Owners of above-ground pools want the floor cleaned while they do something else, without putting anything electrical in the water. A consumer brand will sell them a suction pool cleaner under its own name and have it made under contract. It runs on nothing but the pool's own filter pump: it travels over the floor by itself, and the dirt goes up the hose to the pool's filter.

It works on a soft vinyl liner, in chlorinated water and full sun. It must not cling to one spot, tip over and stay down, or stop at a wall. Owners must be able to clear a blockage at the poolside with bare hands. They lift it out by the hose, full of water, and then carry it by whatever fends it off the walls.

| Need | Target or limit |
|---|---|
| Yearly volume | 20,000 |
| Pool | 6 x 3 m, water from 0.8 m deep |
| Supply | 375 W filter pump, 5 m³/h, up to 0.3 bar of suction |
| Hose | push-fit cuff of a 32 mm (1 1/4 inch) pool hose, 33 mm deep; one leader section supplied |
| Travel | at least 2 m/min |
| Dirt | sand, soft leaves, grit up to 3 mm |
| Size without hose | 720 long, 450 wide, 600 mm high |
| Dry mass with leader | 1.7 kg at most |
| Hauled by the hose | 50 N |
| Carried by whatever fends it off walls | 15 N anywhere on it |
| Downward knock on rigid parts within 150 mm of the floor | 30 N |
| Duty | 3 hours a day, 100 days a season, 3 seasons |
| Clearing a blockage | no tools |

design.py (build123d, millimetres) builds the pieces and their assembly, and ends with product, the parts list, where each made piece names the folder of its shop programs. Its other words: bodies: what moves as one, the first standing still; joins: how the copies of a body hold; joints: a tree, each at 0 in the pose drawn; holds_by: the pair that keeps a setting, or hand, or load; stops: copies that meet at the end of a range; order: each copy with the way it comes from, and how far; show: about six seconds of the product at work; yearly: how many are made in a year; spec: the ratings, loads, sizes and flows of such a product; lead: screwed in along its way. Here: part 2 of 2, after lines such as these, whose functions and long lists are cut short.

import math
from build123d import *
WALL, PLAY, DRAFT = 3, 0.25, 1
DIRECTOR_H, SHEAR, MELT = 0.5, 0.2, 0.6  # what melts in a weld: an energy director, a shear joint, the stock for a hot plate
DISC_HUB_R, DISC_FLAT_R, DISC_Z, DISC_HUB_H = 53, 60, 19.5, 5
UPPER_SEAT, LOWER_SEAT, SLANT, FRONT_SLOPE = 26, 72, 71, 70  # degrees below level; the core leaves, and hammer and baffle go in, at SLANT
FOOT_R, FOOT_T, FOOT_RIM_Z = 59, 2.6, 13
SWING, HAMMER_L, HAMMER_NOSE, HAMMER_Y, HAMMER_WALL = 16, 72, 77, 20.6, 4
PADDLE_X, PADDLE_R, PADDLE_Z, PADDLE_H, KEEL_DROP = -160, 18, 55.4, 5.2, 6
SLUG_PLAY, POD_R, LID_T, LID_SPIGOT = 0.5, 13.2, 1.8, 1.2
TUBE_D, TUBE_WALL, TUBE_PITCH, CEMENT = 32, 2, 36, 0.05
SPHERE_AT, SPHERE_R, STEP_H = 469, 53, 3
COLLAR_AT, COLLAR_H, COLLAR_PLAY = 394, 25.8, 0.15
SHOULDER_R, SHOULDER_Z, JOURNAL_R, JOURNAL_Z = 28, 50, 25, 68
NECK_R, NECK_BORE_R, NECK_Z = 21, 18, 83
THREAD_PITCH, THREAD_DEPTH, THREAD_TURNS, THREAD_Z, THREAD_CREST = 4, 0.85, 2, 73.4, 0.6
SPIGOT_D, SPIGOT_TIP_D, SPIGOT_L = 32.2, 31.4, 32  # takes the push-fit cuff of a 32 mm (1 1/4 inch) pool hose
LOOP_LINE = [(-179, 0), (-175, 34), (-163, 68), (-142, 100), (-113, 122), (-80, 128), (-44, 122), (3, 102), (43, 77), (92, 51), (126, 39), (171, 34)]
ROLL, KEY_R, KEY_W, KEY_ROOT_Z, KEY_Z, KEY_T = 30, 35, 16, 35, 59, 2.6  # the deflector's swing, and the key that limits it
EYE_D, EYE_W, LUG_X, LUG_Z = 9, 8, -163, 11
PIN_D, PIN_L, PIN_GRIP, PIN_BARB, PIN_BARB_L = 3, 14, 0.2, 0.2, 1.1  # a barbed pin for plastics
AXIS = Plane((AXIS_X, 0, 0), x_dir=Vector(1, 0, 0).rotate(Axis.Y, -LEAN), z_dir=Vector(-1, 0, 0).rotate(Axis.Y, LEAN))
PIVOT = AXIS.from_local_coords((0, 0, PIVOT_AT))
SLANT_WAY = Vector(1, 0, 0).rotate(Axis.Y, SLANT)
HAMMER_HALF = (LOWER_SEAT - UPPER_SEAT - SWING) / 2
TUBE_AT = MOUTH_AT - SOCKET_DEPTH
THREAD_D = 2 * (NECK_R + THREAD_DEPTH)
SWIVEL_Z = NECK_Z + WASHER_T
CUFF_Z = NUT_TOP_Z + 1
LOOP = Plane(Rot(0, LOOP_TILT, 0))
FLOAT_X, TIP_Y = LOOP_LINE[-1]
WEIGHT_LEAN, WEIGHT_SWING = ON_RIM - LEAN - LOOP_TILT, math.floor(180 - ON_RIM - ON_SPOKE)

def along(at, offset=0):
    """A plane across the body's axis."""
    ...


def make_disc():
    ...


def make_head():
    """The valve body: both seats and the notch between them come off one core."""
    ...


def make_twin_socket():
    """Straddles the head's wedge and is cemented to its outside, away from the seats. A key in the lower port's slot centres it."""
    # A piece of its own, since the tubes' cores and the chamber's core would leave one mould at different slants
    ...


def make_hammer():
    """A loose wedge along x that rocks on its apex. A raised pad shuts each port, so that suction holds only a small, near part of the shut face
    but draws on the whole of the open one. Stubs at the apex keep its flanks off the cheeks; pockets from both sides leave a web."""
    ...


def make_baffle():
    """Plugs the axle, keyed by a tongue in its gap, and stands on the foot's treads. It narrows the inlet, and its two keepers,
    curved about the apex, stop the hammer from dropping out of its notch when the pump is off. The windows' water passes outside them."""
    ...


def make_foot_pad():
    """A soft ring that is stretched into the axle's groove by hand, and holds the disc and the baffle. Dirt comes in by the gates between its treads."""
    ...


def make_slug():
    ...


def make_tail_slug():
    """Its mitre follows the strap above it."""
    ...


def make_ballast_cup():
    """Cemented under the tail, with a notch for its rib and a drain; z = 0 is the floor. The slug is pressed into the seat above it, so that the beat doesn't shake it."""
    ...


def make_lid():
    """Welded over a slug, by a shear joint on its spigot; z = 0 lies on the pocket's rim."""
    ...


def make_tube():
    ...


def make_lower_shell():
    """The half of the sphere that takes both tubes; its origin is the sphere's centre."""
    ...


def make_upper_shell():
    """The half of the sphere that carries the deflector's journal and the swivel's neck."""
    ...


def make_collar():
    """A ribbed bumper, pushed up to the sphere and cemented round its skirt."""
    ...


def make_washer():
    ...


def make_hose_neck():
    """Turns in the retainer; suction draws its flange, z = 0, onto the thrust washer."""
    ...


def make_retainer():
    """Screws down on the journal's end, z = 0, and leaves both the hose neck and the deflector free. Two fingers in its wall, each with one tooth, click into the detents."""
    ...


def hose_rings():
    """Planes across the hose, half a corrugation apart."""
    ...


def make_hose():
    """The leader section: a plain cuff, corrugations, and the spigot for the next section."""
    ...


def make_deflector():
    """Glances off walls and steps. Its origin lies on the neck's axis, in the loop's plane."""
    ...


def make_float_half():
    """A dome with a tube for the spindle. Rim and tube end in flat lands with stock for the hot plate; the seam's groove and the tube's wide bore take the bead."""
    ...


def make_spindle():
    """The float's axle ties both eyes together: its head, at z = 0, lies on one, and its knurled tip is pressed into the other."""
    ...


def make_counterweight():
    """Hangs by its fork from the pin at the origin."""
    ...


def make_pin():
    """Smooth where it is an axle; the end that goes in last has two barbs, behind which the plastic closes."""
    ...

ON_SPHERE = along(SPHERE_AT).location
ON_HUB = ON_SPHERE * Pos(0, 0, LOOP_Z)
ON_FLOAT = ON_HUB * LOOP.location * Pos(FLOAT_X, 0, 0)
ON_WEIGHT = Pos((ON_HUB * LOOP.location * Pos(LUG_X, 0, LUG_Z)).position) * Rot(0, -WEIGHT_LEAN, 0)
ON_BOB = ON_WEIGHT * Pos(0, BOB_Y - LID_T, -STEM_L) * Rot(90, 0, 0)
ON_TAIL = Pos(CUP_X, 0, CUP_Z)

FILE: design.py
if __name__ == "__main__":
    tube, float_half = make_tube(), make_float_half()
    assembly = Compound(children=[
        Location() * make_head(),  # Head-1
        Location() * make_twin_socket(),  # Twin socket-1
        Location() * make_disc(),  # Disc-1
        Location() * make_foot_pad(),  # Foot pad-1
        Location() * make_baffle(),  # Baffle-1
        Pos(PIVOT) * Rot(0, LOWER_SEAT - HAMMER_HALF, 0) * Rot(90, 0, 0) * make_hammer(),  # Hammer-1
        ON_TAIL * make_ballast_cup(),  # Ballast cup-1
        ON_TAIL * make_tail_slug(),  # Tail slug-1
        ON_BOB * Pos(0, 0, LID_SPIGOT) * make_slug(),  # Slug-1
        along(TUBE_AT, TUBE_PITCH / 2).location * tube,  # Upper tube-1
        along(TUBE_AT, -TUBE_PITCH / 2).location * tube,  # Lower tube-1
        along(COLLAR_AT).location * make_collar(),  # Collar-1
        ON_SPHERE * make_lower_shell(),  # Lower shell-1
        ON_SPHERE * make_upper_shell(),  # Upper shell-1
        ON_SPHERE * Pos(0, 0, NECK_Z) * make_washer(),  # Thrust washer-1
        ON_SPHERE * Pos(0, 0, SWIVEL_Z) * make_hose_neck(),  # Hose neck-1
        ON_SPHERE * Pos(0, 0, JOURNAL_Z) * make_retainer(),  # Retainer-1
        ON_SPHERE * Pos(0, 0, CUFF_Z) * make_hose(),  # Hose-1
        ON_HUB * make_deflector(),  # Deflector-1
        *[ON_FLOAT * Rot(turn, 0, 0) * Pos(0, 0, MELT) * float_half for turn in (90, -90)],  # Float half
        ON_FLOAT * Rot(-90, 0, 0) * Pos(0, 0, TIP_Y + EYE_W / 2) * make_spindle(),  # Spindle-1
        ON_WEIGHT * Rot(90, 0, 0) * Pos(0, 0, -PIN_L / 2) * make_pin(),  # Pin-1
        ON_WEIGHT * make_counterweight(),  # Counterweight-1
        ON_BOB * make_lid(),  # Weight lid-1
    ])

WHITE, YELLOW, BLACK = "#e4ebef plastic", "#ead93f plastic", "#101218 plastic"
UP_TUBES, DOWN_TUBES, DOWN, OUT_OF_MOUTH = tuple(AXIS.z_dir), tuple(-AXIS.z_dir), (0, 0, -1), tuple(SLANT_WAY)

product = {
    "name": "Twin-tube suction pool cleaner",
    "yearly": 20000,
    "pieces": {
        "Head": {"folder": "head", "material": "ASA", "finish": WHITE},
        "Twin socket": {"folder": "twin_socket", "material": "ASA", "finish": WHITE},
        "Disc": {"folder": "disc", "material": "TPU", "finish": YELLOW},  # polyether, Shore 90 A
        "Foot pad": {"folder": "foot_pad", "material": "TPU", "finish": WHITE},  # Shore 85 A
        "Baffle": {"folder": "baffle", "material": "ASA", "finish": BLACK},
        "Hammer": {"folder": "hammer", "material": "TPU", "finish": BLACK},  # Shore 55 D
        "Ballast cup": {"folder": "ballast_cup", "material": "ASA", "finish": WHITE},
        "Tail slug": {"folder": "tail_slug", "material": "stainless steel 316", "finish": "stainless steel"},
        "Weight lid": {"folder": "lid", "material": "PP", "finish": YELLOW},
        "Slug": {"folder": "slug", "material": "stainless steel 316", "finish": "stainless steel"},
        "Upper tube": {"folder": "tube", "material": "PVC", "finish": WHITE},
        "Lower tube": {"folder": "tube", "material": "PVC", "finish": "#111a3c plastic"},
        "Collar": {"folder": "collar", "material": "ASA", "finish": WHITE},
        "Lower shell": {"folder": "lower_shell", "material": "ASA", "finish": BLACK},
        "Upper shell": {"folder": "upper_shell", "material": "ASA", "finish": BLACK,
                        "threads": [{"male": True, "d": THREAD_D, "pitch": THREAD_PITCH, "from": [0, 0, JOURNAL_Z], "to": [0, 0, NECK_Z]}]},
        "Thrust washer": {"bought": "PTFE thrust washer 36 x 42 x 2", "material": "PTFE", "finish": "white plastic"},
        "Hose neck": {"folder": "hose_neck", "material": "PVC", "finish": BLACK},
        "Retainer": {"folder": "retainer", "material": "PP", "finish": BLACK,
                     "threads": [{"male": False, "d": THREAD_D, "pitch": THREAD_PITCH, "from": [0, 0, 0], "to": [0, 0, NECK_Z - JOURNAL_Z]}]},
        "Deflector": {"folder": "deflector", "material": "PP", "finish": BLACK},
        "Float half": {"folder": "float_half", "material": "PP", "finish": YELLOW},
        "Spindle": {"folder": "spindle", "material": "stainless steel 316", "finish": "stainless steel"},
        "Counterweight": {"folder": "counterweight", "material": "PP", "finish": YELLOW},
        "Hose": {"bought": "corrugated EVA pool hose 32 mm, leader section with push-fit cuffs", "material": "LDPE", "finish": "#dbe8f0 plastic", "grams": 120},  # LDPE stands for EVA
        "Pin": {"bought": "barbed press-in pin for plastics, 3 x 14", "material": "stainless steel 316", "finish": "stainless steel"},
    },
    "bodies": {
        "body": ["Head-1"],
        "disc": ["Disc-1"],
        "hammer": ["Hammer-1"],
        "swivel": ["Hose neck-1", "Hose-1"],
        "deflector": ["Deflector-1", "Spindle-1"],
        "float": ["Float half-1", "Float half-2"],
        "counterweight": ["Counterweight-1", "Slug-1", "Weight lid-1", "Pin-1"],
    },
    "joins": [
        # Solvent cement. Energy director and shear joint are drawn sunk into their mates, the float with its stock still on
        *[[tube, socket, "glue"] for tube in ("Upper tube-1", "Lower tube-1") for socket in ("Twin socket-1", "Lower shell-1")],
        ["Twin socket-1", "Head-1", "glue"],
        ["Ballast cup-1", "Head-1", "glue"],
        ["Collar-1", "Lower shell-1", "glue"],
        ["Upper shell-1", "Lower shell-1", "weld"],  # ultrasonic
        ["Float half-1", "Float half-2", "weld"],  # hot plate; the welder's nests centre the halves, and each float is leak-tested
        ["Weight lid-1", "Counterweight-1", "weld"],  # ultrasonic; it need not be tight
        ["Foot pad-1", "Head-1", "snap"],  # peeled off by hand, and disc, baffle and hammer follow it
        ["Tail slug-1", "Ballast cup-1", "press"],
        ["Spindle-1", "Deflector-1", "press"],
        ["Pin-1", "Counterweight-1", "press"],
        ["Hose-1", "Hose neck-1", "snap"],  # a stretch fit over barbs, twisted on and off wet
        ["Retainer-1", "Upper shell-1", "snap"],  # the thread carries the load; only the two fingers snap, against unscrewing
    ],
    # No motor, cable or board: the supply is the pool's 375 W filter pump at 5 m3/h, which is 2.3 m/s in one tube.
    # Two thirds of it sweep the floor under the disc and between the treads; the rest comes in by the windows, which take all at 4 kPa if the floor's way is blocked.
    # Flooded, the cleaner weighs about 1 N, and stands on its foot with 0.5 to 1.3 m more hose under water. Out of water it lies over on its soft disc.
    "joints": [
        {"name": "disc", "type": "hinge", "on": "body", "moves": "disc", "at": [0, 0, DISC_Z], "axis": [0, 0, 1]},
        {"name": "hammer", "type": "hinge", "on": "body", "moves": "hammer", "at": tuple(PIVOT), "axis": [0, -1, 0], "range": [0, SWING], "holds_by": "load"},
        {"name": "swivel", "type": "hinge", "on": "body", "moves": "swivel", "at": tuple(along(SPHERE_AT + SWIVEL_Z).origin), "axis": UP_TUBES},
        {"name": "deflector", "type": "hinge", "on": "body", "moves": "deflector", "at": tuple(ON_HUB.position), "axis": UP_TUBES, "range": [-ROLL, ROLL], "holds_by": "load"},
        {"name": "float", "type": "hinge", "on": "deflector", "moves": "float", "at": tuple(ON_FLOAT.position), "axis": [0, 1, 0]},
        {"name": "counterweight", "type": "hinge", "on": "deflector", "moves": "counterweight", "at": tuple(ON_WEIGHT.position), "axis": [0, -1, 0], "range": [0, WEIGHT_SWING]},
    ],
    "stops": [
        *[{"joint": "hammer", "at": at, "between": ["Hammer-1", "Head-1"]} for at in (0, SWING)],
        *[{"joint": "deflector", "at": at, "between": ["Deflector-1", "Upper shell-1"]} for at in (-ROLL, ROLL)],
        *[{"joint": "counterweight", "at": at, "between": ["Counterweight-1", "Deflector-1"]} for at in (0, WEIGHT_SWING)],
    ],
    "order": [
        {"put": ["Head-1"]},
        {"group": "ballast", "steps": [{"put": ["Ballast cup-1"]}, {"put": ["Tail slug-1"], "from": [0, 0, 1], "travel": 45}]},
        {"put": ["@ballast"], "from": DOWN, "travel": 40},
        {"put": ["Twin socket-1"], "from": UP_TUBES, "travel": 80},
        {"put": ["Upper tube-1", "Lower tube-1"], "from": UP_TUBES, "travel": 40},
        {"group": "sphere", "steps": [{"put": ["Lower shell-1"]}, {"put": ["Upper shell-1"], "from": UP_TUBES, "travel": 20}, {"put": ["Collar-1"], "from": DOWN_TUBES, "travel": 40}]},
        {"put": ["@sphere"], "from": UP_TUBES, "travel": 40},
        {"put": ["Hammer-1"], "from": OUT_OF_MOUTH, "travel": 120},
        {"put": ["Baffle-1"], "from": OUT_OF_MOUTH, "travel": 70},
        {"put": ["Disc-1"], "from": DOWN, "travel": 30},
        {"put": ["Foot pad-1"], "from": DOWN, "travel": 30},
        {"group": "deflector", "steps": [
            {"put": ["Deflector-1"]},
            {"group": "float", "steps": [{"put": ["Float half-2"]}, {"put": ["Float half-1"], "from": [0, -1, 0], "travel": 10}]},
            {"put": ["@float"], "from": tuple(AXIS.x_dir), "travel": 60},
            {"put": ["Spindle-1"], "from": [0, 1, 0], "travel": 80},
            {"group": "counterweight", "steps": [{"put": ["Counterweight-1"]}, {"put": ["Slug-1"], "from": [0, 1, 0], "travel": 25}, {"put": ["Weight lid-1"], "from": [0, 1, 0], "travel": 10}]},
            {"put": ["@counterweight"], "from": DOWN_TUBES, "travel": 40},
            {"put": ["Pin-1"], "from": [0, -1, 0], "travel": 20}]},
        {"put": ["@deflector"], "from": UP_TUBES, "travel": 60},
        {"put": ["Thrust washer-1"], "from": UP_TUBES, "travel": 10},
        {"put": ["Hose neck-1"], "from": UP_TUBES, "travel": 20},
        {"put": ["Retainer-1"], "from": UP_TUBES, "travel": 70, "lead": THREAD_PITCH, "at": tuple(ON_SPHERE.position)},
        {"put": ["Hose-1"], "from": UP_TUBES, "travel": 40},
    ],
    "show": [
        {"move": {"hammer": SWING * (1 - k % 2), "disc": 12 * (k + 1), "float": 30 * (k + 1), "swivel": round(70 * math.sin(turn := math.tau * (k + 1) / 24)),
                  "deflector": round(-25 * math.sin(turn)), "counterweight": 6 * (1 - k % 2)}, "seconds": 0.25, "steady": True}
        for k in range(24)
    ],
    "spec": {
        "grams": 1520,
        "loads": [{"on": "Hose neck-1", "newtons": 50, "way": UP_TUBES},  # hauled out by its hose, full of water
                  {"on": "Head-1", "newtons": 30, "way": DOWN, "at": [PADDLE_X, -WALL, PADDLE_Z + PADDLE_H]},  # a knock on the tail
                  {"on": "Deflector-1", "newtons": 15, "way": UP_TUBES, "at": tuple((ON_HUB * LOOP.location * Pos(*LOOP_LINE[0])).position)}],  # picked up by the loop
        "flows": [{"of": "water", "bar": 0.3, "in": [FOOT_R - 5, 0, FOOT_RIM_Z / 2], "out": tuple((ON_SPHERE * Pos(0, 0, CUFF_Z) * hose_rings()[-1] * Pos(0, 0, SPIGOT_L)).position), "bore": 18}],
    },
}
